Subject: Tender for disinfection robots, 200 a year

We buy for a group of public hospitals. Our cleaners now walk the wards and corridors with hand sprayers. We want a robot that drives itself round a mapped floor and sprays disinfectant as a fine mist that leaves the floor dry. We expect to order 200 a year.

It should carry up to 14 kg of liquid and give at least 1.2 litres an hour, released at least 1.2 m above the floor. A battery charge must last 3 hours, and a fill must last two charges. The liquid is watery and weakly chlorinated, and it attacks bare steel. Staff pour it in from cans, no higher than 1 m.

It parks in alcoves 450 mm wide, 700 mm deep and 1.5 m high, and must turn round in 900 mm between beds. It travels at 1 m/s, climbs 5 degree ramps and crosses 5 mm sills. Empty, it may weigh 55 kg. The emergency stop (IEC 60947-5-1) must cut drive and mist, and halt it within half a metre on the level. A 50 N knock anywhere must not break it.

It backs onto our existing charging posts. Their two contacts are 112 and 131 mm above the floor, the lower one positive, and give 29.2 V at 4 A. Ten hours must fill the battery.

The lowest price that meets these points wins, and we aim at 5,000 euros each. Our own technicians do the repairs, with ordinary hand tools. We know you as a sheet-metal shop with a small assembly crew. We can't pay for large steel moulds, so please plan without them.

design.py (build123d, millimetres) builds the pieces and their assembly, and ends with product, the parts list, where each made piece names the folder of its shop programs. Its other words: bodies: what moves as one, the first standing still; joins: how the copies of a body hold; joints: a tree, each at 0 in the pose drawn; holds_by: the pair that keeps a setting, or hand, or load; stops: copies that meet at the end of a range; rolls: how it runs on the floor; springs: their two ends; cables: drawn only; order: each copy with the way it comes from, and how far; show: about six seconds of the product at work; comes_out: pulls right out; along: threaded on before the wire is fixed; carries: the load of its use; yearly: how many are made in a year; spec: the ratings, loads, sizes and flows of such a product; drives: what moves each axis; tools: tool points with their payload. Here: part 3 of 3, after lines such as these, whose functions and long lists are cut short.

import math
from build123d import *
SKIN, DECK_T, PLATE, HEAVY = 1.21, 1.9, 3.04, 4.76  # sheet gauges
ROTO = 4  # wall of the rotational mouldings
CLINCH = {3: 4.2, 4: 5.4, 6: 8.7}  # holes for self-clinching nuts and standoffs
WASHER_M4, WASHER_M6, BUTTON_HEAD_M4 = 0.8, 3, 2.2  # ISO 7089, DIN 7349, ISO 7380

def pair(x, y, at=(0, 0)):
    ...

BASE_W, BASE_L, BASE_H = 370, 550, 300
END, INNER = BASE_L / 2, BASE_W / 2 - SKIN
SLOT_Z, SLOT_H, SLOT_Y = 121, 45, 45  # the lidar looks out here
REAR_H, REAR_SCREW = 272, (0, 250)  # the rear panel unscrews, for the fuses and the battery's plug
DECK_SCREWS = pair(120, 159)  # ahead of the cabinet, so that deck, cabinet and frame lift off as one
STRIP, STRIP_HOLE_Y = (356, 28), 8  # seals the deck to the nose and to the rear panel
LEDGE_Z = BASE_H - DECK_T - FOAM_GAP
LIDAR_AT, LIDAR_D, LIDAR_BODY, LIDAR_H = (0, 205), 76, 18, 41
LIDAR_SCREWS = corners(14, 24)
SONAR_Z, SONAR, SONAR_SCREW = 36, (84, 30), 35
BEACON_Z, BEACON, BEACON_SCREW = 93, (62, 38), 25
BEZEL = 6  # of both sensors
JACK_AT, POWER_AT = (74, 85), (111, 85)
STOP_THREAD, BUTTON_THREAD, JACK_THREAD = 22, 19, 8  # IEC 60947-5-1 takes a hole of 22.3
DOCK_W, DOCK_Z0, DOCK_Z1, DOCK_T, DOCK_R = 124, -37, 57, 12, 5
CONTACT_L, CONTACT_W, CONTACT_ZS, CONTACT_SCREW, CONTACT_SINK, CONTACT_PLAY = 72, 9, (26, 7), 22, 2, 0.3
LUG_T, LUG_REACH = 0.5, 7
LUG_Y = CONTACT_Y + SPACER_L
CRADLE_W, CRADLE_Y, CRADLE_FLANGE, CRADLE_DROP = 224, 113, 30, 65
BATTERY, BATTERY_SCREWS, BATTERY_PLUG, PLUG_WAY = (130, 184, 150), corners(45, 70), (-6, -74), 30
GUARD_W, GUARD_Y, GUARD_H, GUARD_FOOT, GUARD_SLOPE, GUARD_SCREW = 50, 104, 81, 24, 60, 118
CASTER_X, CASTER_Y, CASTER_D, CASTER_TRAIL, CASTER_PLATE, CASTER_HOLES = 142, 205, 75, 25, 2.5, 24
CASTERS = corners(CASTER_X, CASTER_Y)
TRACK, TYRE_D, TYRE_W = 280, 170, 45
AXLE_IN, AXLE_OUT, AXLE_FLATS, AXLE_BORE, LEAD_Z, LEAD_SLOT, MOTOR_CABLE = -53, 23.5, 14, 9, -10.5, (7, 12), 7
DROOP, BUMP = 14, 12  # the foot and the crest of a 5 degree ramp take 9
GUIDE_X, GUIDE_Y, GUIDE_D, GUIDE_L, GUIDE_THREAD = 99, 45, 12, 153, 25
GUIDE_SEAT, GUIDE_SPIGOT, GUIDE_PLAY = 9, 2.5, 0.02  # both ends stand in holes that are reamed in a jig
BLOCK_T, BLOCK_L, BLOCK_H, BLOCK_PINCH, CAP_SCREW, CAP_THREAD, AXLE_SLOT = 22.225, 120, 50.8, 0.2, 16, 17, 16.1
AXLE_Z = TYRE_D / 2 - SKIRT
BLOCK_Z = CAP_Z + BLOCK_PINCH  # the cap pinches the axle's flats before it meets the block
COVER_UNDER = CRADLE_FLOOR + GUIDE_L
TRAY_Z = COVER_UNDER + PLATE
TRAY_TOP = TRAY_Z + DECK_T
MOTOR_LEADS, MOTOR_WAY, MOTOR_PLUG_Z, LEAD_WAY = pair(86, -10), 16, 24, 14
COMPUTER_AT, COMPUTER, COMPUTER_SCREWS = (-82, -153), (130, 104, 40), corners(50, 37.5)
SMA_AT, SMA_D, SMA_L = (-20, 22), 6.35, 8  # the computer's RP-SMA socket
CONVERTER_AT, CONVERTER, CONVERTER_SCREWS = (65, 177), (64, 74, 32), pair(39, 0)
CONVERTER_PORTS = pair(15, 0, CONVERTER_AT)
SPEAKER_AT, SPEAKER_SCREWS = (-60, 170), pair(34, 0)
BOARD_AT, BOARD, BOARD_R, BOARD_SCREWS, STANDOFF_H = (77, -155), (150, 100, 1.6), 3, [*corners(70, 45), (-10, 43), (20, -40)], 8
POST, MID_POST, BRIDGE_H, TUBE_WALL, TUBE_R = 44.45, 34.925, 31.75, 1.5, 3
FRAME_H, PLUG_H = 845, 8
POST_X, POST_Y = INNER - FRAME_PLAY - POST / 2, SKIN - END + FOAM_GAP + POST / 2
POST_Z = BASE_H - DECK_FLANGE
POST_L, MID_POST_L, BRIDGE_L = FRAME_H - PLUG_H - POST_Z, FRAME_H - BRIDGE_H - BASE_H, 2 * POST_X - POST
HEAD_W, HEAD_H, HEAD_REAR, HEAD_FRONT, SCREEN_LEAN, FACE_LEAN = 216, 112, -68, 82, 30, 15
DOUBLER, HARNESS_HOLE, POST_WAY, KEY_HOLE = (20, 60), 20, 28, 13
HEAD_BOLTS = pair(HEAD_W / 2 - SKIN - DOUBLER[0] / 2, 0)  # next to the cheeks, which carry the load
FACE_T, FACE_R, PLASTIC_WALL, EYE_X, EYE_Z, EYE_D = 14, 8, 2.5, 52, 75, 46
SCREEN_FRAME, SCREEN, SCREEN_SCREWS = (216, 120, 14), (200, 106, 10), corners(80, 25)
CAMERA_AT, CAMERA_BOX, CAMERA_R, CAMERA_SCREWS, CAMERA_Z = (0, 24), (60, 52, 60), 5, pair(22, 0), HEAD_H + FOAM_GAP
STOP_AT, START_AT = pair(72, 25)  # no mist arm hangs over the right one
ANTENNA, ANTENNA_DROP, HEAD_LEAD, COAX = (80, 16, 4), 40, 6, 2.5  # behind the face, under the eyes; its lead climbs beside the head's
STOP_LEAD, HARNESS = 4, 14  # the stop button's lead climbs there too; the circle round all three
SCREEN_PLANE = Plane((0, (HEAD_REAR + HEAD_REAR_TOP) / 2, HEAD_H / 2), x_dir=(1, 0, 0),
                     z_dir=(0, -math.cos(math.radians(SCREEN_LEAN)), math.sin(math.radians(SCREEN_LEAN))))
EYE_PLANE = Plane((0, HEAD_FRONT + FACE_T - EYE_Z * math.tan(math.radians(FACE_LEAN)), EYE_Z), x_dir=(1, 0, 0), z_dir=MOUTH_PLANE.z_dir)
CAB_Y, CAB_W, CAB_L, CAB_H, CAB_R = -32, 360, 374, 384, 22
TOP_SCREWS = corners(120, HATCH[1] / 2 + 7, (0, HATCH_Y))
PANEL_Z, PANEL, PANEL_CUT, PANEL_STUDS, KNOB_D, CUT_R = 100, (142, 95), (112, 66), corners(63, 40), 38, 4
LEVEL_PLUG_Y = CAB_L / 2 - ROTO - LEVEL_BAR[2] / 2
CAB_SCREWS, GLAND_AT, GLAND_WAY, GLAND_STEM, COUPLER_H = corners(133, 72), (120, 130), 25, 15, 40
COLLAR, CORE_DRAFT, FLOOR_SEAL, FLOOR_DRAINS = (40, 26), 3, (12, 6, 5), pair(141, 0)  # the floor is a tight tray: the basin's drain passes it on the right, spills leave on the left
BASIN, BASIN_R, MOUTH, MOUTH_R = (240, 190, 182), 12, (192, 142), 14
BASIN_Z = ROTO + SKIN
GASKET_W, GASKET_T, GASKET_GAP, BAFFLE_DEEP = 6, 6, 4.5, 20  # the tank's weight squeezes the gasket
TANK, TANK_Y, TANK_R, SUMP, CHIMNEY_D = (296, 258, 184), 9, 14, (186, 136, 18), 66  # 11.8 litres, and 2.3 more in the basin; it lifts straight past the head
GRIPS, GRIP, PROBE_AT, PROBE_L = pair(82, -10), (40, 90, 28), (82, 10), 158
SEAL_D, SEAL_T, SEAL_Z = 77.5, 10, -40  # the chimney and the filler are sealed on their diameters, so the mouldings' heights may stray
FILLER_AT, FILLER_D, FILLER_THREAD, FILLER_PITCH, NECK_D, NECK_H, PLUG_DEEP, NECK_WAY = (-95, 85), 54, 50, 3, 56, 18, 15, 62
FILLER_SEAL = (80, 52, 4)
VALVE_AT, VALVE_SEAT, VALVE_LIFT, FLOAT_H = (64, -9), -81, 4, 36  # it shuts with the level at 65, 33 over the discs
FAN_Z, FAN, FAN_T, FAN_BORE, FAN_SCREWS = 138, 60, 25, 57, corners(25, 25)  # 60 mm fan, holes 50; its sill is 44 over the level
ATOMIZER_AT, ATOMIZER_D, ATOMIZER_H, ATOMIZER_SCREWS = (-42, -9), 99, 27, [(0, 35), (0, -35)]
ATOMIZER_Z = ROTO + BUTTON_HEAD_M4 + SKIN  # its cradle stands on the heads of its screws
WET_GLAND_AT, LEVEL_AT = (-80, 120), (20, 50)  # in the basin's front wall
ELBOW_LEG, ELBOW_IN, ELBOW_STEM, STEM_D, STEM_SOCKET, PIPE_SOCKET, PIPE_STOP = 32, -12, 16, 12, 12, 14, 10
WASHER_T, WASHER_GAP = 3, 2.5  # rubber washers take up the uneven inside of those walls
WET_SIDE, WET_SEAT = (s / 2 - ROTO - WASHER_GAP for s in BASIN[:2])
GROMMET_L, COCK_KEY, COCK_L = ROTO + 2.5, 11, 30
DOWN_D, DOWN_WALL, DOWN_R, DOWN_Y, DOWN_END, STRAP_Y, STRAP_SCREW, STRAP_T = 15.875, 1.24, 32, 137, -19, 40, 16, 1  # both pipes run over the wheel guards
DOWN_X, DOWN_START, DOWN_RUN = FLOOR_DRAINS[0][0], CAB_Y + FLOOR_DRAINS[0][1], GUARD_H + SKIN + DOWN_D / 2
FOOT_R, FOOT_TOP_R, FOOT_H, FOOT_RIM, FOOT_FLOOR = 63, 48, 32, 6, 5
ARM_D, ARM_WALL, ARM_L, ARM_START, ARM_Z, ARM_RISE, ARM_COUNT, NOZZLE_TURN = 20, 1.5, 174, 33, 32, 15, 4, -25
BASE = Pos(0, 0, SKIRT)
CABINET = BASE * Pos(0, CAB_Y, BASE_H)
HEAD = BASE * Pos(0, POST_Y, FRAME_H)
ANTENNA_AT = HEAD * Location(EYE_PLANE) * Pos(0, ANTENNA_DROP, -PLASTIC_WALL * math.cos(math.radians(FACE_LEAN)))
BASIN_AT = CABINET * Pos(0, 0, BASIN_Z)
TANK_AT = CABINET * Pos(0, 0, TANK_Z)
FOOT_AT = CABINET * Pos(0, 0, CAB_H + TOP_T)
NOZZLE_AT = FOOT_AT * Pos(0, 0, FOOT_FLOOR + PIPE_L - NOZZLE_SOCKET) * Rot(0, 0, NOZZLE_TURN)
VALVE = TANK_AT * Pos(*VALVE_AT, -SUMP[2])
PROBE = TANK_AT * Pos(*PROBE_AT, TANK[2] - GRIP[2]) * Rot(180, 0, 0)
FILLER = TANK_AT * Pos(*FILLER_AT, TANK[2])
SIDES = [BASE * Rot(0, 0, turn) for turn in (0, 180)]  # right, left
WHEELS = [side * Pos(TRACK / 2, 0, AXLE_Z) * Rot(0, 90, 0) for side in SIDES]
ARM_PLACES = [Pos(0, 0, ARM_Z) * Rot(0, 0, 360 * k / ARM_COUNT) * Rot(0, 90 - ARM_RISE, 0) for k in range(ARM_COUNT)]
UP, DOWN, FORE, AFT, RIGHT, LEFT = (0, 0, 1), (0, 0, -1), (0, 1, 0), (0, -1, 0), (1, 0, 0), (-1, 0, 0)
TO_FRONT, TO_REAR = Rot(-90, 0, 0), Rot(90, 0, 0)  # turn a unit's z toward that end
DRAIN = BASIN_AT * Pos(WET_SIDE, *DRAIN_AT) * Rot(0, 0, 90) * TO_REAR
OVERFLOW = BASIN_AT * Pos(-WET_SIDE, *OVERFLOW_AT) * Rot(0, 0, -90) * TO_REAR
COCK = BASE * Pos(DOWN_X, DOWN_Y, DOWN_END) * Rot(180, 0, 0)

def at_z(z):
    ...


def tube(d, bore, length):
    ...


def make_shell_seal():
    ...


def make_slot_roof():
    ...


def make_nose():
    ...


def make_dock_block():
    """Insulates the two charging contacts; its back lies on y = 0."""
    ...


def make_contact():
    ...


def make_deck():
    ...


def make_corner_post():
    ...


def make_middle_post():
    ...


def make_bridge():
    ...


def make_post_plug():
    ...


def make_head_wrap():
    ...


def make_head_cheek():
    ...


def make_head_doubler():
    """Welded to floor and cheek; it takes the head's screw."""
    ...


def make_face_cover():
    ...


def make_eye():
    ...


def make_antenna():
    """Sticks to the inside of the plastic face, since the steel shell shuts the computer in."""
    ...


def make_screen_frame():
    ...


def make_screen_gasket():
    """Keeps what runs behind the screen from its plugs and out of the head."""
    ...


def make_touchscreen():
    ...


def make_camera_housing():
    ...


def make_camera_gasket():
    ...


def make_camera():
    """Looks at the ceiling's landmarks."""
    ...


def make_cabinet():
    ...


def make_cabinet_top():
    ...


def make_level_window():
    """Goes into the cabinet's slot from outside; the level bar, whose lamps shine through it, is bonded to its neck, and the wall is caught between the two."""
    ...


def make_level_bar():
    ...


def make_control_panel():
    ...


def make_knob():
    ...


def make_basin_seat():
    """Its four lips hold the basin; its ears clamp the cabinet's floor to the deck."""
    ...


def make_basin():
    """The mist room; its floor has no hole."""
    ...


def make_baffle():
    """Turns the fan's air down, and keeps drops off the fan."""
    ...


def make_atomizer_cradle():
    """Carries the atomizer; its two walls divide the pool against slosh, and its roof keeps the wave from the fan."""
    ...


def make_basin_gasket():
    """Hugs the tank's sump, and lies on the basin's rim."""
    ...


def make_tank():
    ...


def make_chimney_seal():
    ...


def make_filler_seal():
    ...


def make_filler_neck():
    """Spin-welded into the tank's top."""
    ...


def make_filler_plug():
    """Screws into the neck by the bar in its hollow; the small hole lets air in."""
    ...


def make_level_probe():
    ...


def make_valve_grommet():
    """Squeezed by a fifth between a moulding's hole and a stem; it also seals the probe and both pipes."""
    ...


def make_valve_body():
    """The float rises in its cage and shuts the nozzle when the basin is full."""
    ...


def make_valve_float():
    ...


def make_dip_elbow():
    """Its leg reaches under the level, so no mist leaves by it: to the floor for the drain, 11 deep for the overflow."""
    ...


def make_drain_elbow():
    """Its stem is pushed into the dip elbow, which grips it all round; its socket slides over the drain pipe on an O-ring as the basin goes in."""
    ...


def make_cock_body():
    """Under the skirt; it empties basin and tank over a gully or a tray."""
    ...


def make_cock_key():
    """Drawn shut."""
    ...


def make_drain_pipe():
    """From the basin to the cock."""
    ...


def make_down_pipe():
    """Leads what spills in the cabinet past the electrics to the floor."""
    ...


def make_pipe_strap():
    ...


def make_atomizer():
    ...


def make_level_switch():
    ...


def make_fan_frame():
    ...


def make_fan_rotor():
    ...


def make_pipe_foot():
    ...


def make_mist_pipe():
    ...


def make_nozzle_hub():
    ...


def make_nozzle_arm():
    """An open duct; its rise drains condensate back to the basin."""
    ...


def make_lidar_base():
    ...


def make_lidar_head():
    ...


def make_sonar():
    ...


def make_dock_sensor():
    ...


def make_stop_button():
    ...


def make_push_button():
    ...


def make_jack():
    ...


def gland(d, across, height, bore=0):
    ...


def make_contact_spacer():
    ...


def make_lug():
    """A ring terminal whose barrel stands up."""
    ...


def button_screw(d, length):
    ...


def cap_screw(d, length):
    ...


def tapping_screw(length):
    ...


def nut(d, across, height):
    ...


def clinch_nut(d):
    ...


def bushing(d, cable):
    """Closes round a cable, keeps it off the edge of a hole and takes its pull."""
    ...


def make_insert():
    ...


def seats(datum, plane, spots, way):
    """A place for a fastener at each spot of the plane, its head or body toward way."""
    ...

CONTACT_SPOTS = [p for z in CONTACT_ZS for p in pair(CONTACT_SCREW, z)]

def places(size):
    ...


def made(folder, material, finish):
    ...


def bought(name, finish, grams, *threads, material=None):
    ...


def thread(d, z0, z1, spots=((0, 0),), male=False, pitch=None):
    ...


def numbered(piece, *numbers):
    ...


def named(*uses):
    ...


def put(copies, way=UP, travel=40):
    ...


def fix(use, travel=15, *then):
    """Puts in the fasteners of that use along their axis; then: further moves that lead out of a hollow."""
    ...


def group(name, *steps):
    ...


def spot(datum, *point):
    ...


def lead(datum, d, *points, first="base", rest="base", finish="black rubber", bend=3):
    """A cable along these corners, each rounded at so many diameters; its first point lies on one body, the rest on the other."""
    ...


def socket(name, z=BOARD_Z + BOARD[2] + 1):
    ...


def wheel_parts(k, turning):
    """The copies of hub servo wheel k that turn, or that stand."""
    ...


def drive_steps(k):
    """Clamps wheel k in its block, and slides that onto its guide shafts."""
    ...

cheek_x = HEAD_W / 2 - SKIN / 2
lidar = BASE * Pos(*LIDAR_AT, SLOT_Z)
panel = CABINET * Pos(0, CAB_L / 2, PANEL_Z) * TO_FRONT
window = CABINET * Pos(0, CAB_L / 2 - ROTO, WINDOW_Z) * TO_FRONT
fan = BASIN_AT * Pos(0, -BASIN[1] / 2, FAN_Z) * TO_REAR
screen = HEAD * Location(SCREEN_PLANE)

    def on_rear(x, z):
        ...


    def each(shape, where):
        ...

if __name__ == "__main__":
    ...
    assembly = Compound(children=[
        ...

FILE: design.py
        BASE * make_slot_roof(),  # Slot roof-1
        BASE * make_nose(),  # Nose-1
        BASE * Pos(0, DECK_SCREWS[0][1] - STRIP_HOLE_Y, LEDGE_Z) * make_shell_seal(),  # Shell seal-1
        BASE * Pos(0, SKIN - END, REAR_SCREW[1] + STRIP_HOLE_Y) * TO_FRONT * make_shell_seal(),  # Shell seal-2
        BASE * Pos(DOWN_X, 0, 0) * make_drain_pipe(),  # Drain pipe-1
        BASE * Pos(-DOWN_X, 0, 0) * make_down_pipe(),  # Down pipe-1
        *each(make_pipe_strap(), [BASE * Pos(x, y, GUARD_H + SKIN) * Rot(0, 0, turn) for (x, y), turn in zip(pair(DOWN_X, STRAP_Y), (180, 0))]),  # Pipe strap
        lidar * make_lidar_base(),  # Lidar base-1
        lidar * make_lidar_head(),  # Lidar head-1
        BASE * Pos(0, END, SONAR_Z) * TO_FRONT * make_sonar(),  # Sonar-1
        on_rear(0, BEACON_Z) * make_dock_sensor(),  # Dock sensor-1
        HEAD * Pos(*STOP_AT, HEAD_H) * make_stop_button(),  # Stop button-1
        on_rear(*JACK_AT) * make_jack(),  # Charging jack-1
        *each(make_push_button(), [on_rear(*POWER_AT), HEAD * Pos(*START_AT, HEAD_H)]),  # Push button
        BASE * Pos(0, -END, 0) * make_dock_block(),  # Dock block-1
        *each(make_contact(), [on_rear(0, z) * Pos(0, 0, DOCK_T - CONTACT_SINK) for z in CONTACT_ZS]),  # Contact
        *each(make_lug(), [BASE * Pos(x, LUG_Y, z) * TO_FRONT * Rot(0, 0, turn) for (x, z), turn in zip(CONTACT_SPOTS[::3], (0, 180))]),  # Ring terminal
        BASE * make_deck(),  # Deck-1
        *each(make_corner_post(), [BASE * Pos(x, y, POST_Z) for x, y in pair(POST_X, POST_Y)]),  # Corner post
        *each(make_post_plug(), [BASE * Pos(x, y, POST_Z + POST_L) for x, y in pair(POST_X, POST_Y)]),  # Post plug
        BASE * Pos(0, POST_Y, BASE_H) * make_middle_post(),  # Middle post-1
        HEAD * Pos(0, 0, -BRIDGE_H / 2) * make_bridge(),  # Bridge-1
        CABINET * Pos(*GLAND_AT, 0) * gland(16, 19, COUPLER_H),  # Deck coupler-1
        HEAD * make_head_wrap(),  # Head wrap-1
        *each(make_head_cheek(), [HEAD * Pos(x, 0, 0) for x in (cheek_x, -cheek_x)]),  # Head cheek
        *each(make_head_doubler(), [HEAD * Pos(x, y, SKIN) for x, y in HEAD_BOLTS]),  # Head doubler
        HEAD * make_face_cover(),  # Face cover-1
        *each(make_eye(), [HEAD * Location(EYE_PLANE) * Pos(x, 0, 0) for x in (EYE_X, -EYE_X)]),  # Eye
        ANTENNA_AT * make_antenna(),  # Antenna-1
        screen * make_screen_frame(),  # Screen frame-1
        screen * make_screen_gasket(),  # Screen gasket-1
        screen * Pos(0, 0, SCREEN_FRAME[2] - SCREEN[2]) * make_touchscreen(),  # Touchscreen-1
        HEAD * Pos(*CAMERA_AT, HEAD_H) * make_camera_gasket(),  # Camera gasket-1
        HEAD * Pos(*CAMERA_AT, CAMERA_Z) * make_camera_housing(),  # Camera housing-1
        HEAD * Pos(*CAMERA_AT, CAMERA_Z + CAMERA_BOX[2]) * make_camera(),  # Camera-1
        CABINET * make_cabinet(),  # Cabinet-1
        panel * make_control_panel(),  # Control panel-1
        panel * make_knob(),  # Knob-1
        window * make_level_window(),  # Level window-1
        window * make_level_bar(),  # Level bar-1
        CABINET * Pos(0, 0, ROTO) * make_basin_seat(),  # Basin seat-1
        BASIN_AT * make_basin(),  # Basin-1
        BASIN_AT * make_atomizer_cradle(),  # Atomizer cradle-1
        BASIN_AT * Pos(*ATOMIZER_AT, ATOMIZER_Z) * make_atomizer(),  # Atomizer-1
        *each(make_dip_elbow(), [DRAIN, OVERFLOW]),  # Dip elbow
        DRAIN * make_drain_elbow(),  # Drain elbow-1
        COCK * make_cock_body(),  # Cock body-1
        COCK * Pos(0, 0, COCK_KEY) * Rot(0, 90, 0) * Rot(0, 0, 90) * make_cock_key(),  # Cock key-1
        BASIN_AT * Pos(0, ROTO - BASIN[1] / 2, FAN_Z) * make_baffle(),  # Baffle-1
        fan * make_fan_frame(),  # Fan frame-1
        fan * make_fan_rotor(),  # Fan rotor-1
        BASIN_AT * Pos(WET_GLAND_AT[0], BASIN[1] / 2, WET_GLAND_AT[1]) * TO_FRONT * gland(12, 15, 22, 5),  # Basin gland-1
        BASIN_AT * Pos(LEVEL_AT[0], WET_SEAT, LEVEL_AT[1]) * TO_FRONT * make_level_switch(),  # Level switch-1
        BASIN_AT * Pos(0, 0, BASIN[2] - (GASKET_T - GASKET_GAP) / 2) * make_basin_gasket(),  # Basin gasket-1
        TANK_AT * make_tank(),  # Tank-1
        *each(make_valve_grommet(), [VALVE, PROBE, *seats(CABINET, at_z(ROTO), FLOOR_DRAINS, DOWN)]),  # Valve grommet
        PROBE * make_level_probe(),  # Level probe-1
        FILLER * make_filler_neck(),  # Filler neck-1
        VALVE * make_valve_body(),  # Valve body-1
        VALVE * make_valve_float(),  # Valve float-1
        FOOT_AT * Pos(0, 0, SEAL_Z) * make_chimney_seal(),  # Chimney seal-1
        CABINET * Pos(*FILLER_AT, CAB_H - FILLER_SEAL[2]) * make_filler_seal(),  # Filler seal-1
        CABINET * Pos(0, 0, CAB_H) * make_cabinet_top(),  # Cabinet top-1
        FILLER * Pos(0, 0, NECK_H) * make_filler_plug(),  # Filler plug-1
        FOOT_AT * make_pipe_foot(),  # Pipe foot-1
        FOOT_AT * Pos(0, 0, FOOT_FLOOR) * make_mist_pipe(),  # Mist pipe-1
        NOZZLE_AT * make_nozzle_hub(),  # Nozzle hub-1
        *each(make_nozzle_arm(), [NOZZLE_AT * place * Pos(0, 0, ARM_START) for place in ARM_PLACES]),  # Nozzle arm
        *each(button_screw(6, 10), places("Screw M6x10")),  # Screw M6x10
        *each(button_screw(6, 12), places("Screw M6x12")),  # Screw M6x12
        *each(button_screw(6, 16), places("Screw M6x16")),  # Screw M6x16
        *each(button_screw(6, 25), places("Screw M6x25")),  # Screw M6x25
        *each(button_screw(6, 12), places("Stainless screw M6x12")),  # Stainless screw M6x12
        *each(cap_screw(6, 20), places("Cap screw M6x20")),  # Cap screw M6x20
        *each(cap_screw(4, 12), places("Cap screw M4x12")),  # Cap screw M4x12
        *each(button_screw(4, 8), places("Screw M4x8")),  # Screw M4x8
        *each(button_screw(4, 10), places("Screw M4x10")),  # Screw M4x10
        *each(button_screw(4, 12), places("Screw M4x12")),  # Screw M4x12
        *each(button_screw(4, 35), places("Screw M4x35")),  # Screw M4x35
        *each(button_screw(4, 8), places("Panel screw M4x8")),  # Panel screw M4x8
        *each(button_screw(4, 8), places("Stainless screw M4x8")),  # Stainless screw M4x8
        *each(button_screw(3, 6), places("Screw M3x6")),  # Screw M3x6
        *each(button_screw(3, 8), places("Screw M3x8")),  # Screw M3x8
        *each(button_screw(3, 10), places("Screw M3x10")),  # Screw M3x10
        *each(tapping_screw(13), places("Tapping screw")),  # Tapping screw
        *each(nut(4, 7, 3.2), places("Nut M4")),  # Nut M4
        *each(clinch_nut(6), places("Clinch nut M6")),  # Clinch nut M6
        *each(clinch_nut(4), places("Clinch nut M4")),  # Clinch nut M4
        *each(clinch_nut(4), places("Stainless clinch nut M4")),  # Stainless clinch nut M4
        *each(clinch_nut(3), places("Clinch nut M3")),  # Clinch nut M3
        *each(make_insert(), places("Insert M4")),  # Insert M4
        *each(tube(17, 6.4, WASHER_M6), places("Washer M6")),  # Washer M6
        *each(tube(9, 4.3, WASHER_M4), places("Washer M4")),  # Washer M4
        *each(tube(7, 3.2, LUG_T), places("Washer M3")),  # Washer M3
        *each(make_contact_spacer(), places("Contact spacer")),  # Contact spacer
        *each(tube(CLINCH[3], 3, STANDOFF_H), places("Standoff")),  # Standoff
        *each(bushing(LEAD_WAY, 5), places("Bushing 14")),  # Bushing 14
        *each(bushing(MOTOR_WAY, MOTOR_CABLE), places("Bushing 16")),  # Bushing 16
        *each(bushing(HARNESS_HOLE, HARNESS), places("Bushing 20")),  # Bushing 20
        *each(nut(STOP_THREAD, 27, 5), places("Stop button nut")),  # Stop button nut
        *each(nut(BUTTON_THREAD, 22, 3), places("Button nut")),  # Button nut
        *each(nut(JACK_THREAD, 11, 2), places("Jack nut")),  # Jack nut
        *each(tube(19, 12, WASHER_T), places("Sealing washer")),  # Sealing washer
        *each(tube(24, 16, WASHER_T), places("Elbow washer")),  # Elbow washer
        *each(tube(*FLOOR_SEAL), places("Floor seal")),  # Floor seal
        *each(nut(16, 22, 5), places("Lock nut M16")),  # Lock nut M16
        *each(nut(12, 17, 4), places("Lock nut M12")),  # Lock nut M12
    ])

WHITE, BLACK = "#e9ebee paint", "black paint"
WHITE_PLASTIC, BLACK_PLASTIC = "#eceded plastic", "black plastic"
CASTER = "swivel castor 75 mm, plate 64 x 64, polyurethane wheel, 50 kg"
WHEEL = "hub servo wheel 170 x 45, brushless motor 24 V 150 W with encoder 4096, spring-applied brake 4 N m and cable"
DRAIN_COCK = "drain cock with solvent socket 5/8 in, PVC"
LIDAR = "lidar 360 degrees, 20 m, 5 V 2.5 W, with its motor"
FAN_UNIT = "waterproof fan 60 x 25 with brushless motor, 36 V 3 W"
CONTROLLER = "humidifier control panel with rotary knob, 36 V"
FLOAT_VALVE = "float valve with barbed stem 16, PP and EPDM"
AXES = list(enumerate(("right", "left"), 1))
CORNERS = list(enumerate(("front right", "rear right", "front left", "rear left"), 1))
SHELL_SEAMS = [(side, panel) for side in ("Right side-1", "Left side-1") for panel in ("Lower front-1", "Slot roof-1", "Nose-1")]
FRAME_SEAMS = [(post, piece) for post in ("Corner post-1", "Corner post-2", "Middle post-1") for piece in ("Deck-1", "Bridge-1")]
PRESSED = {"Chassis-1": ["chassis nuts", "unit nuts", "lip nuts"], "Cradle-1": ["cradle nuts"], "Battery cover-1": ["cover nuts", "imu nuts", "cover bushings"],
           "Tray-1": ["standoffs"], "Lower front-1": ["front nuts"], "Rear panel-1": ["dock nut"], "Nose-1": ["nose nuts"], "Wheel guard-1": ["strap nut 1"], "Wheel guard-2": ["strap nut 2"],
           "Right side-1": ["right foot nut", "right flange nuts"], "Left side-1": ["left foot nut", "left flange nuts"],
           "Deck-1": ["deck nuts", "right deck nuts", "left deck nuts", "rear deck nut", "deck bushing"], "Bridge-1": ["bridge bushing"],
           "Head wrap-1": ["face nuts", "camera bushing"], "Head doubler-1": ["head nut 1"], "Head doubler-2": ["head nut 2"],
           "Cabinet-1": ["top inserts"], "Baffle-1": ["upper fan nuts"], "Atomizer cradle-1": ["lower fan nuts"]}

product = {
    "name": "Mist disinfection robot",
    "yearly": 200,
    "pieces": {
        "Chassis": made("chassis", "mild steel S235", BLACK),
        "Cradle": made("cradle", "mild steel S235", BLACK),
        "Battery plate": made("battery_plate", "aluminium 5052-H32", BLACK),
        "Battery cover": made("battery_cover", "aluminium 5052-H32", "aluminium"),
        "Wheel guard": made("wheel_guard", "steel DC01", BLACK),
        "Tray": made("tray", "aluminium 5052-H32", "aluminium"),
        "Upright": made("upright", "aluminium 6061-T6", "aluminium"),
        "Power board": made("power_board", "FR4", "green plastic"),
        "Axle block": made("axle_block", "aluminium 6061-T6", "black anodised aluminium"),
        "Axle cap": made("axle_cap", "mild steel S235", "zinc steel"),
        "Spring": made("spring", "spring steel", "blackened steel"),
        "Stop sleeve": made("stop_sleeve", "acetal (POM)", WHITE_PLASTIC),
        "Buffer": made("buffer", "rubber NR", "black rubber"),
        "Right side": made("right_side", "steel DC01", WHITE),
        "Left side": made("left_side", "steel DC01", WHITE),
        "Rear panel": made("rear_panel", "steel DC01", WHITE),
        "Lower front": made("lower_front", "steel DC01", WHITE),
        "Slot roof": made("slot_roof", "steel DC01", WHITE),
        "Nose": made("nose", "steel DC01", WHITE),
        "Shell seal": made("shell_seal", "foam", "light grey rubber"),
        "Dock block": made("dock_block", "acetal (POM)", WHITE_PLASTIC),
        "Contact": made("contact", "brass C260", "nickel"),
        "Deck": made("deck", "steel DC01", WHITE),
        "Corner post": made("corner_post", "mild steel S235", WHITE),
        "Middle post": made("middle_post", "mild steel S235", WHITE),
        "Bridge": made("bridge", "mild steel S235", WHITE),
        "Head wrap": made("head_wrap", "steel DC01", WHITE),
        "Head cheek": made("head_cheek", "steel DC01", WHITE),

        "Head doubler": made("head_doubler", "mild steel S235", WHITE),
        "Screen gasket": made("screen_gasket", "foam", "black rubber"),
        "Camera gasket": made("camera_gasket", "foam", "light grey rubber"),
        "Face cover": made("face_cover", "ABS", "#7fb8dc plastic"),
        "Screen frame": made("screen_frame", "ABS", WHITE_PLASTIC),
        "Camera housing": made("camera_housing", "PA12", WHITE_PLASTIC),
        "Cabinet": made("cabinet", "HDPE", WHITE_PLASTIC),
        "Cabinet top": made("cabinet_top", "ABS", BLACK_PLASTIC),
        "Level window": made("level_window", "acrylic", "#1c1e22 plastic"),
        "Basin seat": made("basin_seat", "stainless steel 304", "stainless steel"),
        "Basin": made("basin", "HDPE", "#d9dcd6 plastic"),
        "Baffle": made("baffle", "stainless steel 316", "stainless steel"),
        "Basin gasket": made("basin_gasket", "foam", "black rubber"),
        "Chimney seal": made("chimney_seal", "foam", "black rubber"),
        "Filler seal": made("filler_seal", "foam", "black rubber"),
        "Atomizer cradle": made("atomizer_cradle", "stainless steel 316", "stainless steel"),
        "Drain pipe": made("drain_pipe", "PVC", "dark grey plastic"),
        "Down pipe": made("down_pipe", "PVC", "dark grey plastic"),
        "Tank": made("tank", "HDPE", "#d9dcd6 plastic"),
        "Pipe foot": made("pipe_foot", "PVC", WHITE_PLASTIC),
        "Mist pipe": made("mist_pipe", "PVC", WHITE_PLASTIC),
        "Nozzle hub": made("nozzle_hub", "PVC", WHITE_PLASTIC),
        "Nozzle arm": made("nozzle_arm", "PVC", WHITE_PLASTIC),
        "Caster plate": bought(CASTER, "blackened steel", 110),
        "Caster fork": bought(CASTER, "blackened steel", 130),
        "Caster wheel": bought(CASTER, "black rubber", 100),
        "Guide shaft": bought("linear shaft 12 h6 x 153, hardened and ground, both ends stepped to 9 and tapped M6", "chrome", 127,
                              thread(6, -GUIDE_SPIGOT, GUIDE_THREAD - GUIDE_SPIGOT), thread(6, GUIDE_L + GUIDE_SPIGOT, GUIDE_L + GUIDE_SPIGOT - GUIDE_THREAD), material="hardened shaft steel"),
        "Bush": bought("sintered bronze bush ISO 2795 12 x 16 x 12", "bronze", 7, material="sintered bronze"),
        "Axle": bought(WHEEL, "blackened steel", 128, material="steel C45"),
        "Stator": bought(WHEEL, "steel", 500),
        "Winding": bought(WHEEL, "copper", 260),
        "Rotor": bought(WHEEL, "nickel", 245),
        "Sensor board": bought(WHEEL, "green plastic", 24),
        "Encoder ring": bought(WHEEL, BLACK_PLASTIC, 4),
        "Brake": bought(WHEEL, "blackened steel", 300),
        "Brake disc": bought(WHEEL, "steel", 45),
        "Bearing inner ring": bought(WHEEL, "steel", 12),
        "Bearing outer ring": bought(WHEEL, "steel", 27),
        "Wheel shell": bought(WHEEL, BLACK, 495, material="aluminium A380"),
        "Wheel cover": bought(WHEEL, BLACK, 165, material="aluminium A380"),
        "Tyre": bought(WHEEL, "black rubber", 420, material="rubber"),
        "Battery": bought("LiFePO4 battery pack 25.6 V 30 Ah with protection board, thermistor and XT60 lead, 30 A", "#2456a6 plastic", 5900, thread(6, 0, 11, BATTERY_SCREWS)),
        "Computer": bought("fanless navigation computer with Wi-Fi, 12 V 15 W", "dark grey paint", 620, thread(4, 0, 8, COMPUTER_SCREWS)),
        "Motor driver": bought("two-channel hub servo driver with brake outputs, 24 V, 2 x 15 A, CAN", BLACK, 420),
        "Converter": bought("step-up converter 24 V to 36 V, 5 A, with inrush limiter", "aluminium", 280),
        "Inertial unit": bought("nine-axis inertial unit, 5 V", "dark grey plastic", 15),
        "Speaker": bought("speaker 56 mm, 4 ohm 3 W", BLACK_PLASTIC, 60),
        "Lidar base": bought(LIDAR, BLACK_PLASTIC, 110, thread(3, 0, 6, LIDAR_SCREWS)),
        "Lidar head": bought(LIDAR, BLACK_PLASTIC, 80),
        "Sonar": bought("ultrasonic range sensor, 5 V", BLACK_PLASTIC, 30, thread(3, 0, BEZEL - 0.6, pair(SONAR_SCREW, 0))),
        "Dock sensor": bought("infrared docking sensor, 5 V", BLACK_PLASTIC, 25, thread(3, 0, BEZEL - 0.6, pair(BEACON_SCREW, 0))),
        "Stop button": bought("emergency stop button 22 mm, latching, 2 NC, 24 V 3 A", "#8e1c2c plastic", 45, thread(STOP_THREAD, 0, -14, male=True, pitch=1.5)),
        "Push button": bought("push button switch 19 mm, latching, 24 V 3 A", "dark grey paint", 20, thread(BUTTON_THREAD, 0, -14, male=True, pitch=1)),
        "Charging jack": {"bought": "JACK 5.5x2.1"},
        "Post plug": bought("ribbed end plug for square tube 44.45", WHITE_PLASTIC, 14, material="LDPE"),
        "Deck coupler": bought("bulkhead connector M16, keyed, sealed, 6 poles, 10 A", BLACK_PLASTIC, 14, thread(16, 0, -GLAND_STEM, male=True, pitch=1.5)),
        "Ring terminal": bought("ring terminal M3, bent, for 1 mm2", "nickel", 0.6, material="copper"),
        "Basin gland": bought("cable gland M12x1.5 with long thread", WHITE_PLASTIC, 5, thread(12, 0, -GLAND_STEM, male=True, pitch=1.5), material="PP"),
        "Eye": bought("round LED indicator lamp 46 mm, 12 V 0.5 W", "#10182c plastic", 18),
        "Antenna": bought("self-adhesive Wi-Fi antenna, 2.4 and 5 GHz, 3 dBi, with RG316 lead and RP-SMA plug", BLACK_PLASTIC, 25),
        "Touchscreen": bought("touchscreen 8 inch with its controller, 12 V 6 W", "#0e1626 plastic", 340, thread(3, 0, 6, SCREEN_SCREWS)),
        "Camera": bought("USB camera with infrared window, 5 V 1 W", "dark grey plastic", 30),
        "Control panel": bought(CONTROLLER, BLACK_PLASTIC, 190, thread(4, 0, -10, PANEL_STUDS, male=True)),
        "Knob": bought(CONTROLLER, WHITE_PLASTIC, 14),
        "Atomizer": bought("ultrasonic atomizer, 6 discs, 1.7 MHz, 36 V 150 W, 1.5 l/h, dry and heat cut-out", "stainless steel", 650, thread(4, 0, 8, ATOMIZER_SCREWS)),
        "Level switch": bought("float level switch M12, PP, 36 V 0.5 A", WHITE_PLASTIC, 15, thread(12, 0, 14, male=True, pitch=1.5)),
        "Fan frame": bought(FAN_UNIT, BLACK_PLASTIC, 45),
        "Fan rotor": bought(FAN_UNIT, BLACK_PLASTIC, 20),
        "Valve body": bought(FLOAT_VALVE, WHITE_PLASTIC, 32, material="PP"),
        "Valve float": bought(FLOAT_VALVE, "#3d7fc4 plastic", 14, material="PP"),
        "Valve grommet": bought("top-hat tank grommet for a 22 mm hole", "black rubber", 3, material="rubber EPDM"),
        "Filler neck": bought("spin-weld filler neck 50 x 3", BLACK_PLASTIC, 13, thread(FILLER_THREAD, NECK_H, -ROTO, pitch=FILLER_PITCH), material="HDPE"),
        "Filler plug": bought("vented screw plug 50 x 3 with sunk grip", BLACK_PLASTIC, 16, thread(FILLER_THREAD, 0, -PLUG_DEEP, male=True, pitch=FILLER_PITCH), material="PP"),
        "Level probe": bought("capacitive level sensor, PTFE rod 150 long, barbed stem 16, with plug, 12 V 0.2 W", WHITE_PLASTIC, 40),
        "Level bar": bought("LED bar level gauge with signal output, 12 V 0.5 W", BLACK_PLASTIC, 25),
        "Dip elbow": bought("bulkhead elbow M16 with push-fit socket 12", WHITE_PLASTIC, 6, thread(16, 0, ELBOW_STEM, male=True, pitch=1.5), material="PP"),
        "Drain elbow": bought("push-fit stem elbow, stem 12 to O-ring socket 5/8 in", WHITE_PLASTIC, 6, material="PP"),
        "Cock body": bought(DRAIN_COCK, "dark grey plastic", 10, material="PVC"),
        "Cock key": bought(DRAIN_COCK, "dark grey plastic", 5, material="PVC"),
        "Pipe strap": bought("one-hole pipe clip 16", "zinc steel", 5, material="steel DC01"),
        "Screw M6x10": {"bought": "ISO7380 M6x10", "finish": "zinc steel"},
        **{f"Screw M6x{length}": {"bought": f"ISO7380 M6x{length}"} for length in (12, 16, 25)},
        "Stainless screw M6x12": {"bought": "ISO7380 M6x12", "finish": "stainless steel", "material": "stainless steel 316"},
        "Cap screw M6x20": {"bought": "ISO4762 M6x20"},
        "Cap screw M4x12": {"bought": "ISO4762 M4x12", "finish": "blackened steel"},
        "Screw M4x8": {"bought": "ISO7380 M4x8"},
        "Screw M4x10": {"bought": "ISO7380 M4x10"},
        "Screw M4x12": {"bought": "ISO7380 M4x12", "finish": "blackened steel", "material": "stainless steel 304"},
        "Screw M4x35": {"bought": "ISO7380 M4x35", "finish": "stainless steel", "material": "stainless steel 316"},
        "Panel screw M4x8": {"bought": "ISO7380 M4x8", "finish": WHITE},
        "Stainless screw M4x8": {"bought": "ISO7380 M4x8", "finish": "stainless steel", "material": "stainless steel 316"},
        "Screw M3x6": {"bought": "ISO7380 M3x6"},
        "Screw M3x8": {"bought": "ISO7380 M3x8"},
        "Screw M3x10": {"bought": "ISO7380 M3x10"},
        "Tapping screw": {"bought": "TAPPING 3.5x13", "finish": "black paint", "material": "stainless steel 304"},
        "Nut M4": {"bought": "ISO4032 M4", "finish": "stainless steel", "material": "stainless steel 316"},
        "Clinch nut M6": {"bought": "CLINCH M6"},
        "Clinch nut M4": {"bought": "CLINCH M4"},
        "Stainless clinch nut M4": {"bought": "CLINCH M4", "finish": "stainless steel", "material": "age-hardened stainless steel A286"},  # the type for stainless sheet
        "Clinch nut M3": {"bought": "CLINCH M3"},
        "Insert M4": bought("flanged insert M4, knurled, pressed in from behind", "stainless steel", 1, thread(4, 1.5, -3.8), material="stainless steel 303"),
        "Washer M6": bought("heavy washer DIN 7349 6.4 x 17 x 3", "zinc steel", 4.6, material="steel C45"),
        "Washer M4": {"bought": "ISO7089 M4", "finish": "stainless steel", "material": "stainless steel 316"},
        "Washer M3": {"bought": "ISO7089 M3"},
        "Contact spacer": bought("brass spacer 3.2 x 5 x 4.5, nickel plated", "nickel", 0.4, material="brass C360"),
        "Standoff": {"bought": "STANDOFF M3x8"},
        "Bushing 14": bought("split strain-relief bushing for a 14 mm hole", BLACK_PLASTIC, 1, material="PA6"),
        "Bushing 16": bought("split strain-relief bushing for a 16 mm hole", BLACK_PLASTIC, 1.5, material="PA6"),
        "Bushing 20": bought("split strain-relief bushing for a 20 mm hole", BLACK_PLASTIC, 2.5, material="PA6"),
        "Stop button nut": bought("panel nut M22x1.5", BLACK_PLASTIC, 2, thread(STOP_THREAD, 0, 5, pitch=1.5)),
        "Button nut": bought("panel nut M19x1", "nickel", 3, thread(BUTTON_THREAD, 0, 3, pitch=1)),
        "Jack nut": bought("panel nut M8x1", "nickel", 1, thread(JACK_THREAD, 0, 2, pitch=1)),
        "Sealing washer": bought("sealing washer 12 x 19 x 3", "black rubber", 0.6, material="rubber EPDM"),
        "Elbow washer": bought("sealing washer 16 x 24 x 3", "black rubber", 0.9, material="rubber EPDM"),
        "Floor seal": bought("sealing washer 6 x 12 x 5", "black rubber", 0.5, material="rubber EPDM"),
        "Lock nut M16": bought("gland lock nut M16x1.5", BLACK_PLASTIC, 2, thread(16, 0, 5, pitch=1.5)),
        "Lock nut M12": bought("gland lock nut M12x1.5", WHITE_PLASTIC, 1, thread(12, 0, 4, pitch=1.5), material="PP"),
    },
    "bodies": {
        "base": ["Chassis-1"],
        **{f"{side} carrier": [f"Axle block-{k}", f"Axle cap-{k}", *wheel_parts(k, False), *numbered("Bush", *range(4 * k - 3, 4 * k + 1)), *numbered("Stop sleeve", 2 * k - 1, 2 * k),
                               *named(f"axle cap {k}")] for k, side in AXES},
        **{f"{side} wheel": wheel_parts(k, True) for k, side in AXES},
        **{f"{corner} fork": [f"Caster fork-{k}"] for k, corner in CORNERS},
        **{f"{corner} caster": [f"Caster wheel-{k}"] for k, corner in CORNERS},
        "lidar head": ["Lidar head-1"],
        "fan rotor": ["Fan rotor-1"],
        "knob": ["Knob-1"],
        "float": ["Valve float-1"],
        "filler plug": ["Filler plug-1"],
        "cock key": ["Cock key-1"],
    },
    "joins": [
        # TIG seams, ground flush before the powder coat
        *[[a, b, "weld"] for a, b in SHELL_SEAMS + FRAME_SEAMS],
        ["Slot roof-1", "Lower front-1", "weld"], ["Slot roof-1", "Nose-1", "weld"],
        *[[cheek, "Head wrap-1", "weld"] for cheek in numbered("Head cheek", 1, 2)],
        *[[f"Head doubler-{k}", piece, "weld"] for k in (1, 2) for piece in ("Head wrap-1", f"Head cheek-{k}")],
        *[[name, sheet, "press"] for sheet, uses in PRESSED.items() for name in named(*uses)],
        *[[f"Post plug-{k}", f"Corner post-{k}", "press"] for k in (1, 2)],
        *[[f"Bush-{n}", f"Axle block-{(n + 3) // 4}", "press"] for n in range(1, 9)],
        *[[f"Stop sleeve-{n}", f"Axle block-{(n + 1) // 2}", "press"] for n in range(1, 5)],
        *[[f"Buffer-{n}", f"Guide shaft-{n}", "press"] for n in range(1, 5)],
        *[[eye, "Face cover-1", "glue"] for eye in numbered("Eye", 1, 2)],
        ["Camera-1", "Camera housing-1", "glue"], ["Antenna-1", "Face cover-1", "glue"],
        ["Level bar-1", "Level window-1", "glue"],  # clear MS polymer, whose bead takes up the scatter of the wall
        # self-adhesive foam
        ["Chimney seal-1", "Pipe foot-1", "glue"], ["Filler seal-1", "Cabinet top-1", "glue"], ["Shell seal-1", "Nose-1", "glue"], ["Shell seal-2", "Rear panel-1", "glue"],
        ["Screen gasket-1", "Head wrap-1", "glue"], ["Camera gasket-1", "Head wrap-1", "glue"],
        *[[f"Valve grommet-{k}", moulding, "snap"] for k, moulding in enumerate(("Tank-1", "Tank-1", "Cabinet-1", "Cabinet-1"), 1)],
        *[[stem, f"Valve grommet-{k}", "snap"] for k, stem in enumerate(("Valve body-1", "Level probe-1"), 1)],
        ["Drain pipe-1", "Pipe strap-1", "clamp"], ["Down pipe-1", "Pipe strap-2", "clamp"], ["Drain elbow-1", "Dip elbow-1", "press"], ["Filler neck-1", "Tank-1", "weld"],
        # solvent cement
        ["Mist pipe-1", "Pipe foot-1", "glue"], ["Nozzle hub-1", "Mist pipe-1", "glue"], ["Drain pipe-1", "Cock body-1", "glue"],
        *[[arm, "Nozzle hub-1", "glue"] for arm in numbered("Nozzle arm", 1, 2, 3, 4)],
    ],
    "joints": [
        # 0 is a level floor; below it a wheel follows a dip
        *[{"name": f"{side} suspension", "type": "slide", "on": "base", "moves": f"{side} carrier", "at": spot(SIDES[k - 1], GUIDE_X, GUIDE_Y, AXLE_Z), "axis": UP,
           "range": [-DROOP, BUMP]} for k, side in AXES],
        *[{"name": f"{side} drive", "type": "hinge", "on": f"{side} carrier", "moves": f"{side} wheel", "at": spot(WHEELS[k - 1], 0, 0, 0), "axis": LEFT} for k, side in AXES],
        *[{"name": f"{corner} swivel", "type": "hinge", "on": "base", "moves": f"{corner} fork", "at": spot(BASE, *CASTERS[k - 1], -PLATE - 12), "axis": UP} for k, corner in CORNERS],
        *[{"name": f"{corner} axle", "type": "hinge", "on": f"{corner} fork", "moves": f"{corner} caster",
           "at": [CASTERS[k - 1][0], CASTERS[k - 1][1] + CASTER_TRAIL, CASTER_D / 2], "axis": LEFT} for k, corner in CORNERS],
        {"name": "lidar", "type": "hinge", "on": "base", "moves": "lidar head", "at": spot(BASE, *LIDAR_AT, SLOT_Z + LIDAR_BODY), "axis": UP},
        {"name": "fan", "type": "hinge", "on": "base", "moves": "fan rotor", "at": spot(BASIN_AT, 0, -(BASIN[1] + FAN_T) / 2, FAN_Z), "axis": FORE},
        {"name": "mist knob", "type": "hinge", "on": "base", "moves": "knob", "at": spot(CABINET, 0, CAB_L / 2 + 7, PANEL_Z), "axis": FORE, "holds_by": ["Knob-1", "Control panel-1"]},
        {"name": "float valve", "type": "slide", "on": "base", "moves": "float", "at": spot(VALVE, 0, 0, VALVE_SEAT - FLOAT_H / 2), "axis": UP, "range": [0, VALVE_LIFT], "holds_by": "load"},
        {"name": "filler plug", "type": "screw", "on": "base", "moves": "filler plug", "at": spot(FILLER, 0, 0, NECK_H), "axis": UP, "pitch": FILLER_PITCH,
         "range": [0, 360 * PLUG_DEEP / FILLER_PITCH], "comes_out": True},
        {"name": "drain cock", "type": "hinge", "on": "base", "moves": "cock key", "at": spot(COCK, 0, 0, COCK_KEY), "axis": RIGHT, "holds_by": ["Cock key-1", "Cock body-1"]},
    ],
    "stops": [
        *[{"joint": f"{side} suspension", "at": BUMP, "between": [f"Stop sleeve-{2 * k}", "Battery cover-1"]} for k, side in AXES],
        *[{"joint": f"{side} suspension", "at": -DROOP, "between": [f"Axle block-{k}", f"Buffer-{2 * k}"]} for k, side in AXES],
        *[{"joint": "float valve", "at": at, "between": ["Valve float-1", "Valve body-1"]} for at in (0, VALVE_LIFT)],
    ],
    "springs": [{"copy": f"Spring-{2 * k - 1 + n}", "from": [f"{side} carrier", spot(SIDES[k - 1], GUIDE_X, y, BLOCK_Z + BLOCK_H)],
                 "to": ["base", spot(SIDES[k - 1], GUIDE_X, y, COVER_UNDER)]} for k, side in AXES for n, y in enumerate((GUIDE_Y, -GUIDE_Y))],
    "rolls": {"along": FORE, "wheels": [*[[f"{side} drive", f"Tyre-{k}"] for k, side in AXES], *[[f"{corner} axle", f"Caster wheel-{k}"] for k, corner in CORNERS]]},
    "drives": [
        *[{"joint": f"{side} drive", "by": [f"Stator-{k}", f"Rotor-{k}"], "rated": 4, "peak": 10, "speed": 675, "brake": True} for k, side in AXES],
        {"joint": "lidar", "by": ["Lidar base-1", "Lidar head-1"], "rated": 0.005, "peak": 0.015, "speed": 3600, "brake": False},
        {"joint": "fan", "by": ["Fan frame-1", "Fan rotor-1"], "rated": 0.003, "peak": 0.008, "speed": 27000, "brake": False},
    ],
    "tools": [{"on": "Tank-1", "at": spot(TANK_AT, 0, TANK_Y, TANK[2] / 2), "payload_kg": 14}],
    # Rails
    #   25.6 V, 20 A: battery, through the 25 A main fuse; charged through a diode and a fuse from the jack or the dock contacts, 29.2 V 4 A
    #   25.6 V on, 1.2 A: 3 A fuse and power button; it feeds the 12 V converter and, through the stop button, the coils of both relays
    #   25.6 V run, 17 A: stop relay, which the stop button drops; it feeds the motor driver (15 A fuse) and the mist relay (10 A fuse), which the computer calls through a transistor.
    #       The relay closes half a second after the driver's capacitors have begun to charge through 10 ohm
    #   36 V, 4.3 A: converter, through the deck coupler, to the cabinet's control panel, which feeds atomizer and fan and reads the level switch
    #   12 V, 2 A: step-down converter on the power board to the computer, and through it to the head and the level gauge; it stays on when the robot is stopped
    #   5 V, 1.5 A: the computer's ports to lidar, sonar, dock sensor and inertial unit; the touchscreen's port to the camera
    # Each wheel: one channel of the driver, by one cable through its axle (three phases of 1 mm2, brake 0.4 A, Hall sensors, encoder).
    # The driver holds the brakes open. The stop button's first contact takes its supply and the second, wired across the power board, opens its stop input; then, or with the power off, springs shut both brakes.
    # The control cable gives the computer the volts of battery, jack, dock, stop circuit and run rail (a welded relay shows there), each divided by 11.
    # The coupler's other four poles feed the level gauge, and give the computer the tank's level and the control panel's "fogging" contact.
    # The computer's Wi-Fi reaches the antenna in the head by a coaxial lead through the middle post.
    # A cable of several cores is drawn as one, without its plugs and without the slack that lets the deck lift off
    "cables": [
        lead(BASE, 7, (*BATTERY_PLUG, BATTERY[2] + 3 - CRADLE_DROP), (*BATTERY_PLUG, 168), socket("battery", 168), socket("battery"), finish="red rubber"),
        lead(BASE, 6, socket("drives"), socket("drives", 162), (40, -92, 162), (40, -92, TRAY_Z + 16), (40, -55, TRAY_Z + 16), finish="red rubber"),
        *[lead(BASE, MOTOR_CABLE, (s * (TRACK / 2 + LEAD_Z), 0, AXLE_Z), (s * 70, 0, AXLE_Z), (s * 70, -62, AXLE_Z), (s * 72, -62, 44), (*way, 44), (*way, TRAY_Z + MOTOR_PLUG_Z),
               (s * 64, way[1], TRAY_Z + MOTOR_PLUG_Z), first=f"{side} carrier") for s, side, way in zip((1, -1), ("right", "left"), MOTOR_LEADS)],
        lead(BASE, 5, socket("mist"), socket("mist", 150), (126, -40, 150), (126, 15, 106), (126, 110, 106), (*CONVERTER_PORTS[0], 75), (*CONVERTER_PORTS[0], CONVERTER[2] + 2)),
        lead(BASE, 6, (*CONVERTER_PORTS[1], CONVERTER[2] + 2), (*CONVERTER_PORTS[1], 85), (112, 105, 108), (112, 10, 108), (112, 10, 230),
             (GLAND_AT[0] + 2, CAB_Y + GLAND_AT[1], 230), (GLAND_AT[0] + 2, CAB_Y + GLAND_AT[1], BASE_H - GLAND_STEM)),
        lead(BASE, 4, (-135, -99, 106), (-135, -72, 106), (-135, -72, 250), (GLAND_AT[0] - 4, CAB_Y + GLAND_AT[1], 250),
             (GLAND_AT[0] - 4, CAB_Y + GLAND_AT[1], BASE_H - GLAND_STEM), finish="grey rubber"),
        lead(CABINET, 6, (GLAND_AT[0] + 2, GLAND_AT[1], COUPLER_H), (GLAND_AT[0] + 2, GLAND_AT[1], 66), (112, 173, PANEL_Z), (55, 173, PANEL_Z)),
        lead(CABINET, 4, (GLAND_AT[0] - 4, GLAND_AT[1], COUPLER_H), (GLAND_AT[0] - 4, GLAND_AT[1], 150), (60, LEVEL_PLUG_Y, 205), (10, LEVEL_PLUG_Y, 205), finish="grey rubber"),
        lead(TANK_AT, 3, (PROBE_AT[0], PROBE_AT[1] - 13, 165), (PROBE_AT[0], -25, 165), (PROBE_AT[0], -25, TANK[2] + 2), (PROBE_AT[0], 160, TANK[2] + 2), (PROBE_AT[0], 160, 115),
             (40, LEVEL_PLUG_Y, 115), (10, LEVEL_PLUG_Y, 115), finish="grey rubber"),
        lead(BASE, 4, socket("computer"), socket("computer", 165), (-30, -167, 165), (-30, -167, TRAY_TOP + 42)),
        lead(BASE, 3, socket("control"), socket("control", 160), (-30, -183, 160), (-30, -183, TRAY_TOP + 42), finish="grey rubber"),
        lead(BASE, STOP_LEAD, (STOP_AT[0], POST_Y + STOP_AT[1], FRAME_H + HEAD_H - 44), (STOP_AT[0], POST_Y + STOP_AT[1], FRAME_H + 45), (STOP_AT[0], POST_Y - 5, FRAME_H + 30),
             (0.5, POST_Y - 5, FRAME_H + 20), (0.5, POST_Y - 5, 225), (27, -230, 165), socket("stop", 140), socket("stop")),
        lead(BASE, 4, socket("halt"), socket("halt", 150), (-25, -76, 150), (-25, -76, TRAY_Z + 14), (-25, -53, TRAY_Z + 14)),
        lead(BASE, 3, (111, -249, 85), (111, -232, 85), (111, -232, 140), socket("power", 140), socket("power")),
        lead(BASE, 4, (74, -262, 85), (74, -238, 85), (74, -238, 145), socket("jack", 145), socket("jack")),
        *[lead(BASE, 2.5, (x, LUG_Y + 5, z), (x, -255, z), (end, -240, 55), (end, -240, 142), (end, *socket("dock", 142)[1:]), (end, *socket("dock")[1:]), finish=colour)
          for x, z, end, colour in ((CONTACT_SCREW, CONTACT_ZS[0] - LUG_REACH, socket("dock")[0] + 2, "black rubber"),
                                    (-CONTACT_SCREW, CONTACT_ZS[1] + LUG_REACH, socket("dock")[0] - 2, "red rubber"))],
        lead(BASE, 4, (-40, -99, 106), (-40, -55, 106), finish="grey rubber"),
        lead(BASE, 4, (-125, -99, 106), (-125, 205, 106), (0, 205, 106), (0, 205, SLOT_Z), finish="grey rubber"),
        lead(BASE, 3, (-115, -99, 106), (-115, 150, 100), (-20, 220, 60), (0, 238, SONAR_Z), (0, END - 8, SONAR_Z), finish="grey rubber"),
        lead(BASE, 4, (-105, -99, 106), (-105, 125, 106), (*SPEAKER_AT, 70), (*SPEAKER_AT, 25)),
        lead(BASE, 3, (-95, -99, 106), (-95, 72, 106), (-52, 72, 104), finish="grey rubber"),
        lead(BASE, 3, (0, 8 - END, BEACON_Z), (0, -245, BEACON_Z), (-30, -232, 120), (-30, -207, 120), finish="grey rubber"),
        lead(BASE, HEAD_LEAD, (-55, -207, 120), (-55, -250, 120), (-55, POST_Y, 170), (COAX / 2, POST_Y, 240), (COAX / 2, POST_Y, FRAME_H + 35.4), (COAX / 2, POST_Y - 35.7, FRAME_H + 56)),
        lead(HEAD, 3, (9, -35.7, 56), (9, 2, 34), (0, 24, 62), (0, 24, CAMERA_Z + CAMERA_BOX[2] - 26), finish="grey rubber"),
        lead(HEAD, 3, (-9, -35.7, 56), (-9, 10, 30), (-72, 25, 45), (-72, 25, HEAD_H - 26), finish="grey rubber"),
        *[lead(HEAD, 4, (s * 20, -35.7, 56), (s * 20, -12, 42), (s * EYE_X, 35, 64), (s * EYE_X, 64.3, 71.9)) for s in (1, -1)],
        lead(CABINET, 5, (-55, 172, 125.2), (-80, 172, 125.2), (-80, 65, 125.2), (*ATOMIZER_AT, 105), (*ATOMIZER_AT, BASIN_Z + ATOMIZER_Z + ATOMIZER_H + 14)),
        lead(CABINET, 4, (-55, 172, 105), (-134, 172, 105), (-134, 60, 155), (-134, -108, 155), (-FAN / 2, -108, 155)),
        lead(CABINET, 3, (LEVEL_AT[0], WET_SEAT + 14, BASIN_Z + LEVEL_AT[1]), (LEVEL_AT[0], 172, BASIN_Z + LEVEL_AT[1]), (LEVEL_AT[0], 172, 68)),
        lead(BASE, COAX, *[(COMPUTER_AT[0] + SMA_AT[0], y, TRAY_TOP + SMA_AT[1]) for y in (COMPUTER_AT[1] - COMPUTER[1] / 2 - SMA_L, POST_Y)], (COMPUTER_AT[0] + SMA_AT[0], POST_Y, 160),
             (-HEAD_LEAD / 2, POST_Y, 250), (-HEAD_LEAD / 2, POST_Y, FRAME_H + 16), spot(BASE.inverse() * ANTENNA_AT, -HEAD_LEAD / 2, 0, -ANTENNA[2]), bend=5),
    ],
    "order": [
        put("Chassis-1"), fix("chassis nuts"), fix("unit nuts"), fix("lip nuts", 15, (0, 0, -30)),
        *[put([f"Caster plate-{k}", f"Caster fork-{k}", f"Caster wheel-{k}"], DOWN) for k, _ in CORNERS], fix("casters"),
        group("cradle", put("Cradle-1"), fix("cradle nuts", 80)), put("@cradle", DOWN), fix("cradle", 20),
        put(numbered("Guide shaft", 1, 2, 3, 4), UP, 120), put(numbered("Buffer", 1, 2, 3, 4), UP, 170),
        *drive_steps(1), *drive_steps(2), fix("foot washers"), fix("guide feet", 30),
        put(numbered("Spring", 1, 2, 3, 4), UP, 80),
        *[step for k, side in AXES for step in (group(f"{side} guard", put(f"Wheel guard-{k}"), fix(f"strap nut {k}")), put(f"@{side} guard", UP, 100))], fix("guards"),
        put(["Drain pipe-1", "Down pipe-1"], UP, 120), put(numbered("Pipe strap", 1, 2)), fix("straps"), put(["Cock body-1", "Cock key-1"], DOWN),
        group("battery cover", put("Battery cover-1"), fix("cover nuts"), fix("imu nuts"), fix("cover bushings")), put("@battery cover"), fix("top washers"), fix("guide tops", 30),
        put("Motor driver-1"), fix("driver"), put("Inertial unit-1"), fix("imu"), put(["Converter-1", "Speaker-1"], UP, 120), fix("units"),
        put(numbered("Upright", 1, 2)), fix("uprights"),
        group("electronics", put("Tray-1"), put(named("standoffs"), DOWN, 15), put("Computer-1"), fix("computer"), put("Power board-1"), fix("board")),
        put("@electronics", UP, 60), fix("tray"),
        group("battery", put("Battery plate-1"), put("Battery-1"), fix("battery")), put("@battery", DOWN, 170), fix("battery plate", 20),
        group("dock", put("Dock block-1"), put(numbered("Contact", 1, 2), AFT, 15), fix("contact spacers"),
              put(numbered("Ring terminal", 1, 2), FORE, 15), fix("contact washers"), fix("contacts")),
        group("shell", put("Lower front-1"), put("Slot roof-1"), put("Nose-1"), put("Right side-1", RIGHT), put("Left side-1", LEFT),
              fix("front nuts", 15, (0, -300, 0), (0, 0, -40)), fix("nose nuts", 15, (0, -60, 0), (0, 0, 40)),
              *[fix(f"{side} {nuts}", 10, (0, 40, 0), (0, 0, 320)) for _, side in AXES for nuts in ("foot nut", "flange nuts")], put("Shell seal-1"),
              put(["Lidar base-1", "Lidar head-1"], FORE, 130), fix("lidar"), put("Sonar-1", FORE), fix("sonar", 60, (0, 0, -60))),
        put("@shell", UP, 320), fix("shell"),
        group("frame", put("Deck-1"), put("Middle post-1"), put("Corner post-1", RIGHT), put("Corner post-2", LEFT), put("Bridge-1", UP),
              fix("deck nuts"), fix("right deck nuts"), fix("left deck nuts"), fix("rear deck nut"), fix("deck bushing"), fix("bridge bushing"),
              put(numbered("Post plug", 1, 2)), put("Deck coupler-1"), fix("coupler nut")),
        put("@frame", UP, 70), fix("right side"), fix("left side"), fix("deck"),
        group("atomizer", put("Atomizer cradle-1"), fix("lower fan nuts"), put("Atomizer-1", UP, 110), fix("atomizer")),
        group("baffle", put("Baffle-1"), fix("upper fan nuts")),
        group("basin", put("Basin-1"), fix("drain washer", -45, (0, 0, 190)), {"put": ["Dip elbow-1"], "path": [[-45, 0, 0], [0, 0, 200]]}, fix("drain nut"), put("Drain elbow-1", RIGHT),
              fix("overflow washer", -45, (0, 0, 140)), {"put": ["Dip elbow-2"], "path": [[45, 0, 0], [0, 0, 150]]}, fix("overflow nut"),
              put("Basin gland-1", FORE), fix("gland washer", -45, (0, 0, 100)), fix("basin gland nut", 45, (0, 0, 100)),
              {"put": ["@atomizer"], "path": [[0, 23, 0], [0, 0, 200]]},
              fix("switch washer", -30, (0, 0, 180)), {"put": ["Level switch-1"], "path": [[0, -64, 0], [0, 0, 180]]}, fix("switch nut"),
              {"put": ["@baffle"], "path": [[0, 50, 0], [0, 0, 120]]}, put(["Fan frame-1", "Fan rotor-1"], AFT), fix("fan", 45)),
        group("cabinet", put("Cabinet-1"), put("Level window-1", FORE), {"put": ["Level bar-1"], "path": [[0, -80, 0], [0, 0, 220]]}, put(["Control panel-1", "Knob-1"], FORE),
              fix("panel washers", 80, (0, 0, 340)), fix("panel nuts", 80, (0, 0, 340)),
              *[{"put": [f"Valve grommet-{k}"], "path": [[0, 0, 20], [x, 0, 0], [0, 0, 380]]} for k, x in ((3, -40), (4, 40))],
              *[{"put": [name], "path": [[0, 0, -15], [0, -math.copysign(40, y), 0], [0, 0, 60]]} for name, (_, y) in zip(named("top inserts"), TOP_SCREWS)]),
        put("@cabinet", UP, 60), fix("floor seals", 400), put("Basin seat-1", UP, 400), fix("cabinet"), {"put": ["@basin"], "path": [[0, 0, 60], [-8, 0, 0], [0, 0, 340]]},
        group("tank", put("Tank-1"), put("Filler neck-1"), put("Basin gasket-1", DOWN),
              put("Valve grommet-1", DOWN), put(["Valve body-1", "Valve float-1"], DOWN), put("Valve grommet-2"), put("Level probe-1", UP, 200)),
        put("@tank", UP, 360),
        group("mist pipe", put("Pipe foot-1"), put("Cabinet top-1", DOWN, 60), fix("pipe foot"), put(["Chimney seal-1", "Filler seal-1"], DOWN, 60),
              put("Mist pipe-1"), put("Nozzle hub-1"),
              *[put(f"Nozzle arm-{k}", Plane(NOZZLE_AT * place).z_dir, 20) for k, place in enumerate(ARM_PLACES, 1)]),
        put("@mist pipe", UP, 70), fix("cabinet top"), put("Filler plug-1"),
        group("face", put("Face cover-1"), put(numbered("Eye", 1, 2), EYE_PLANE.z_dir, 25), put("Antenna-1", -EYE_PLANE.z_dir)),
        group("camera", put("Camera housing-1"), put("Camera-1")),
        *[group(f"doubler {k}", put(f"Head doubler-{k}"), fix(f"head nut {k}")) for k in (1, 2)],
        group("head", put("Head wrap-1"), put("@doubler 1", RIGHT), put("@doubler 2", LEFT), put("Head cheek-1", RIGHT), put("Head cheek-2", LEFT), fix("face nuts"), fix("camera bushing"),
              put(["Screen frame-1", "Screen gasket-1"], SCREEN_PLANE.z_dir), put("Touchscreen-1", SCREEN_PLANE.z_dir), fix("screen"),
              put("Camera gasket-1"), put("@camera"), fix("camera"), put("Push button-2"), fix("start nut", 35), put("Stop button-1", UP, 60), fix("stop nut", 55), put("@face", FORE), fix("face")),
        put("@head"), fix("head", 45),
        # every lead is plugged in through the open rear, the battery's last
        group("rear", put("Rear panel-1"), fix("dock nut"), put("Shell seal-2", FORE), put("Dock sensor-1", AFT), fix("dock sensor"),
              put(["Push button-1", "Charging jack-1"], AFT, 60), fix("power nut", 35), fix("jack nut", 20)),
        put("@rear", AFT, 60), fix("rear flanges"), fix("rear panel"), put("@dock", AFT), fix("dock block"),
    ],
    "show": [
        {"move": {"roll": -150, "lidar": 720}, "seconds": 1},
        {"move": {**{f"{corner} swivel": 180 for _, corner in CORNERS}, "mist knob": 120, "lidar": 1440, "float valve": VALVE_LIFT}, "seconds": 1},
        {"move": {"roll": 700, "lidar": 3600, "fan": 5400}, "seconds": 3, "steady": True},
        {"move": {"right suspension": BUMP, "left suspension": BUMP, "lidar": 3960, "fan": 6300}, "seconds": 0.5},
        {"move": {"right suspension": 0, "left suspension": 0, "lidar": 4320, "fan": 7200}, "seconds": 0.5},
    ],
    "carries": [{"on": ["Tank-1"], "newtons": 140}],
    "spec": {
        "grams": 47700,
        "size": [370, None, 1251],
        "volts": 25.6,
        "watts": 230,  # fogging on the move
        "run_hours": 3,
        "flows": [
            {"of": "water", "bar": 0.02, "in": spot(TANK_AT, *FILLER_AT, TANK[2] - 30), "out": spot(VALVE, 0, 0, VALVE_SEAT - VALVE_LIFT / 2), "open": {"float valve": 0}, "shut": {"float valve": VALVE_LIFT}, "bore": 3},
            {"of": "water", "bar": 0.006, "in": spot(DRAIN, 0, 3 - ELBOW_LEG, ELBOW_IN), "out": spot(COCK, 0, 0, COCK_L - 2), "open": {"drain cock": 90}, "shut": {"drain cock": 0}, "bore": 6},
            {"of": "air", "bar": 0.001, "in": spot(BASIN_AT, 0, 8 - BASIN[1] / 2, FAN_Z), "out": spot(NOZZLE_AT * ARM_PLACES[0], 0, 0, ARM_START + ARM_L - 5), "bore": 15}],
    },
}
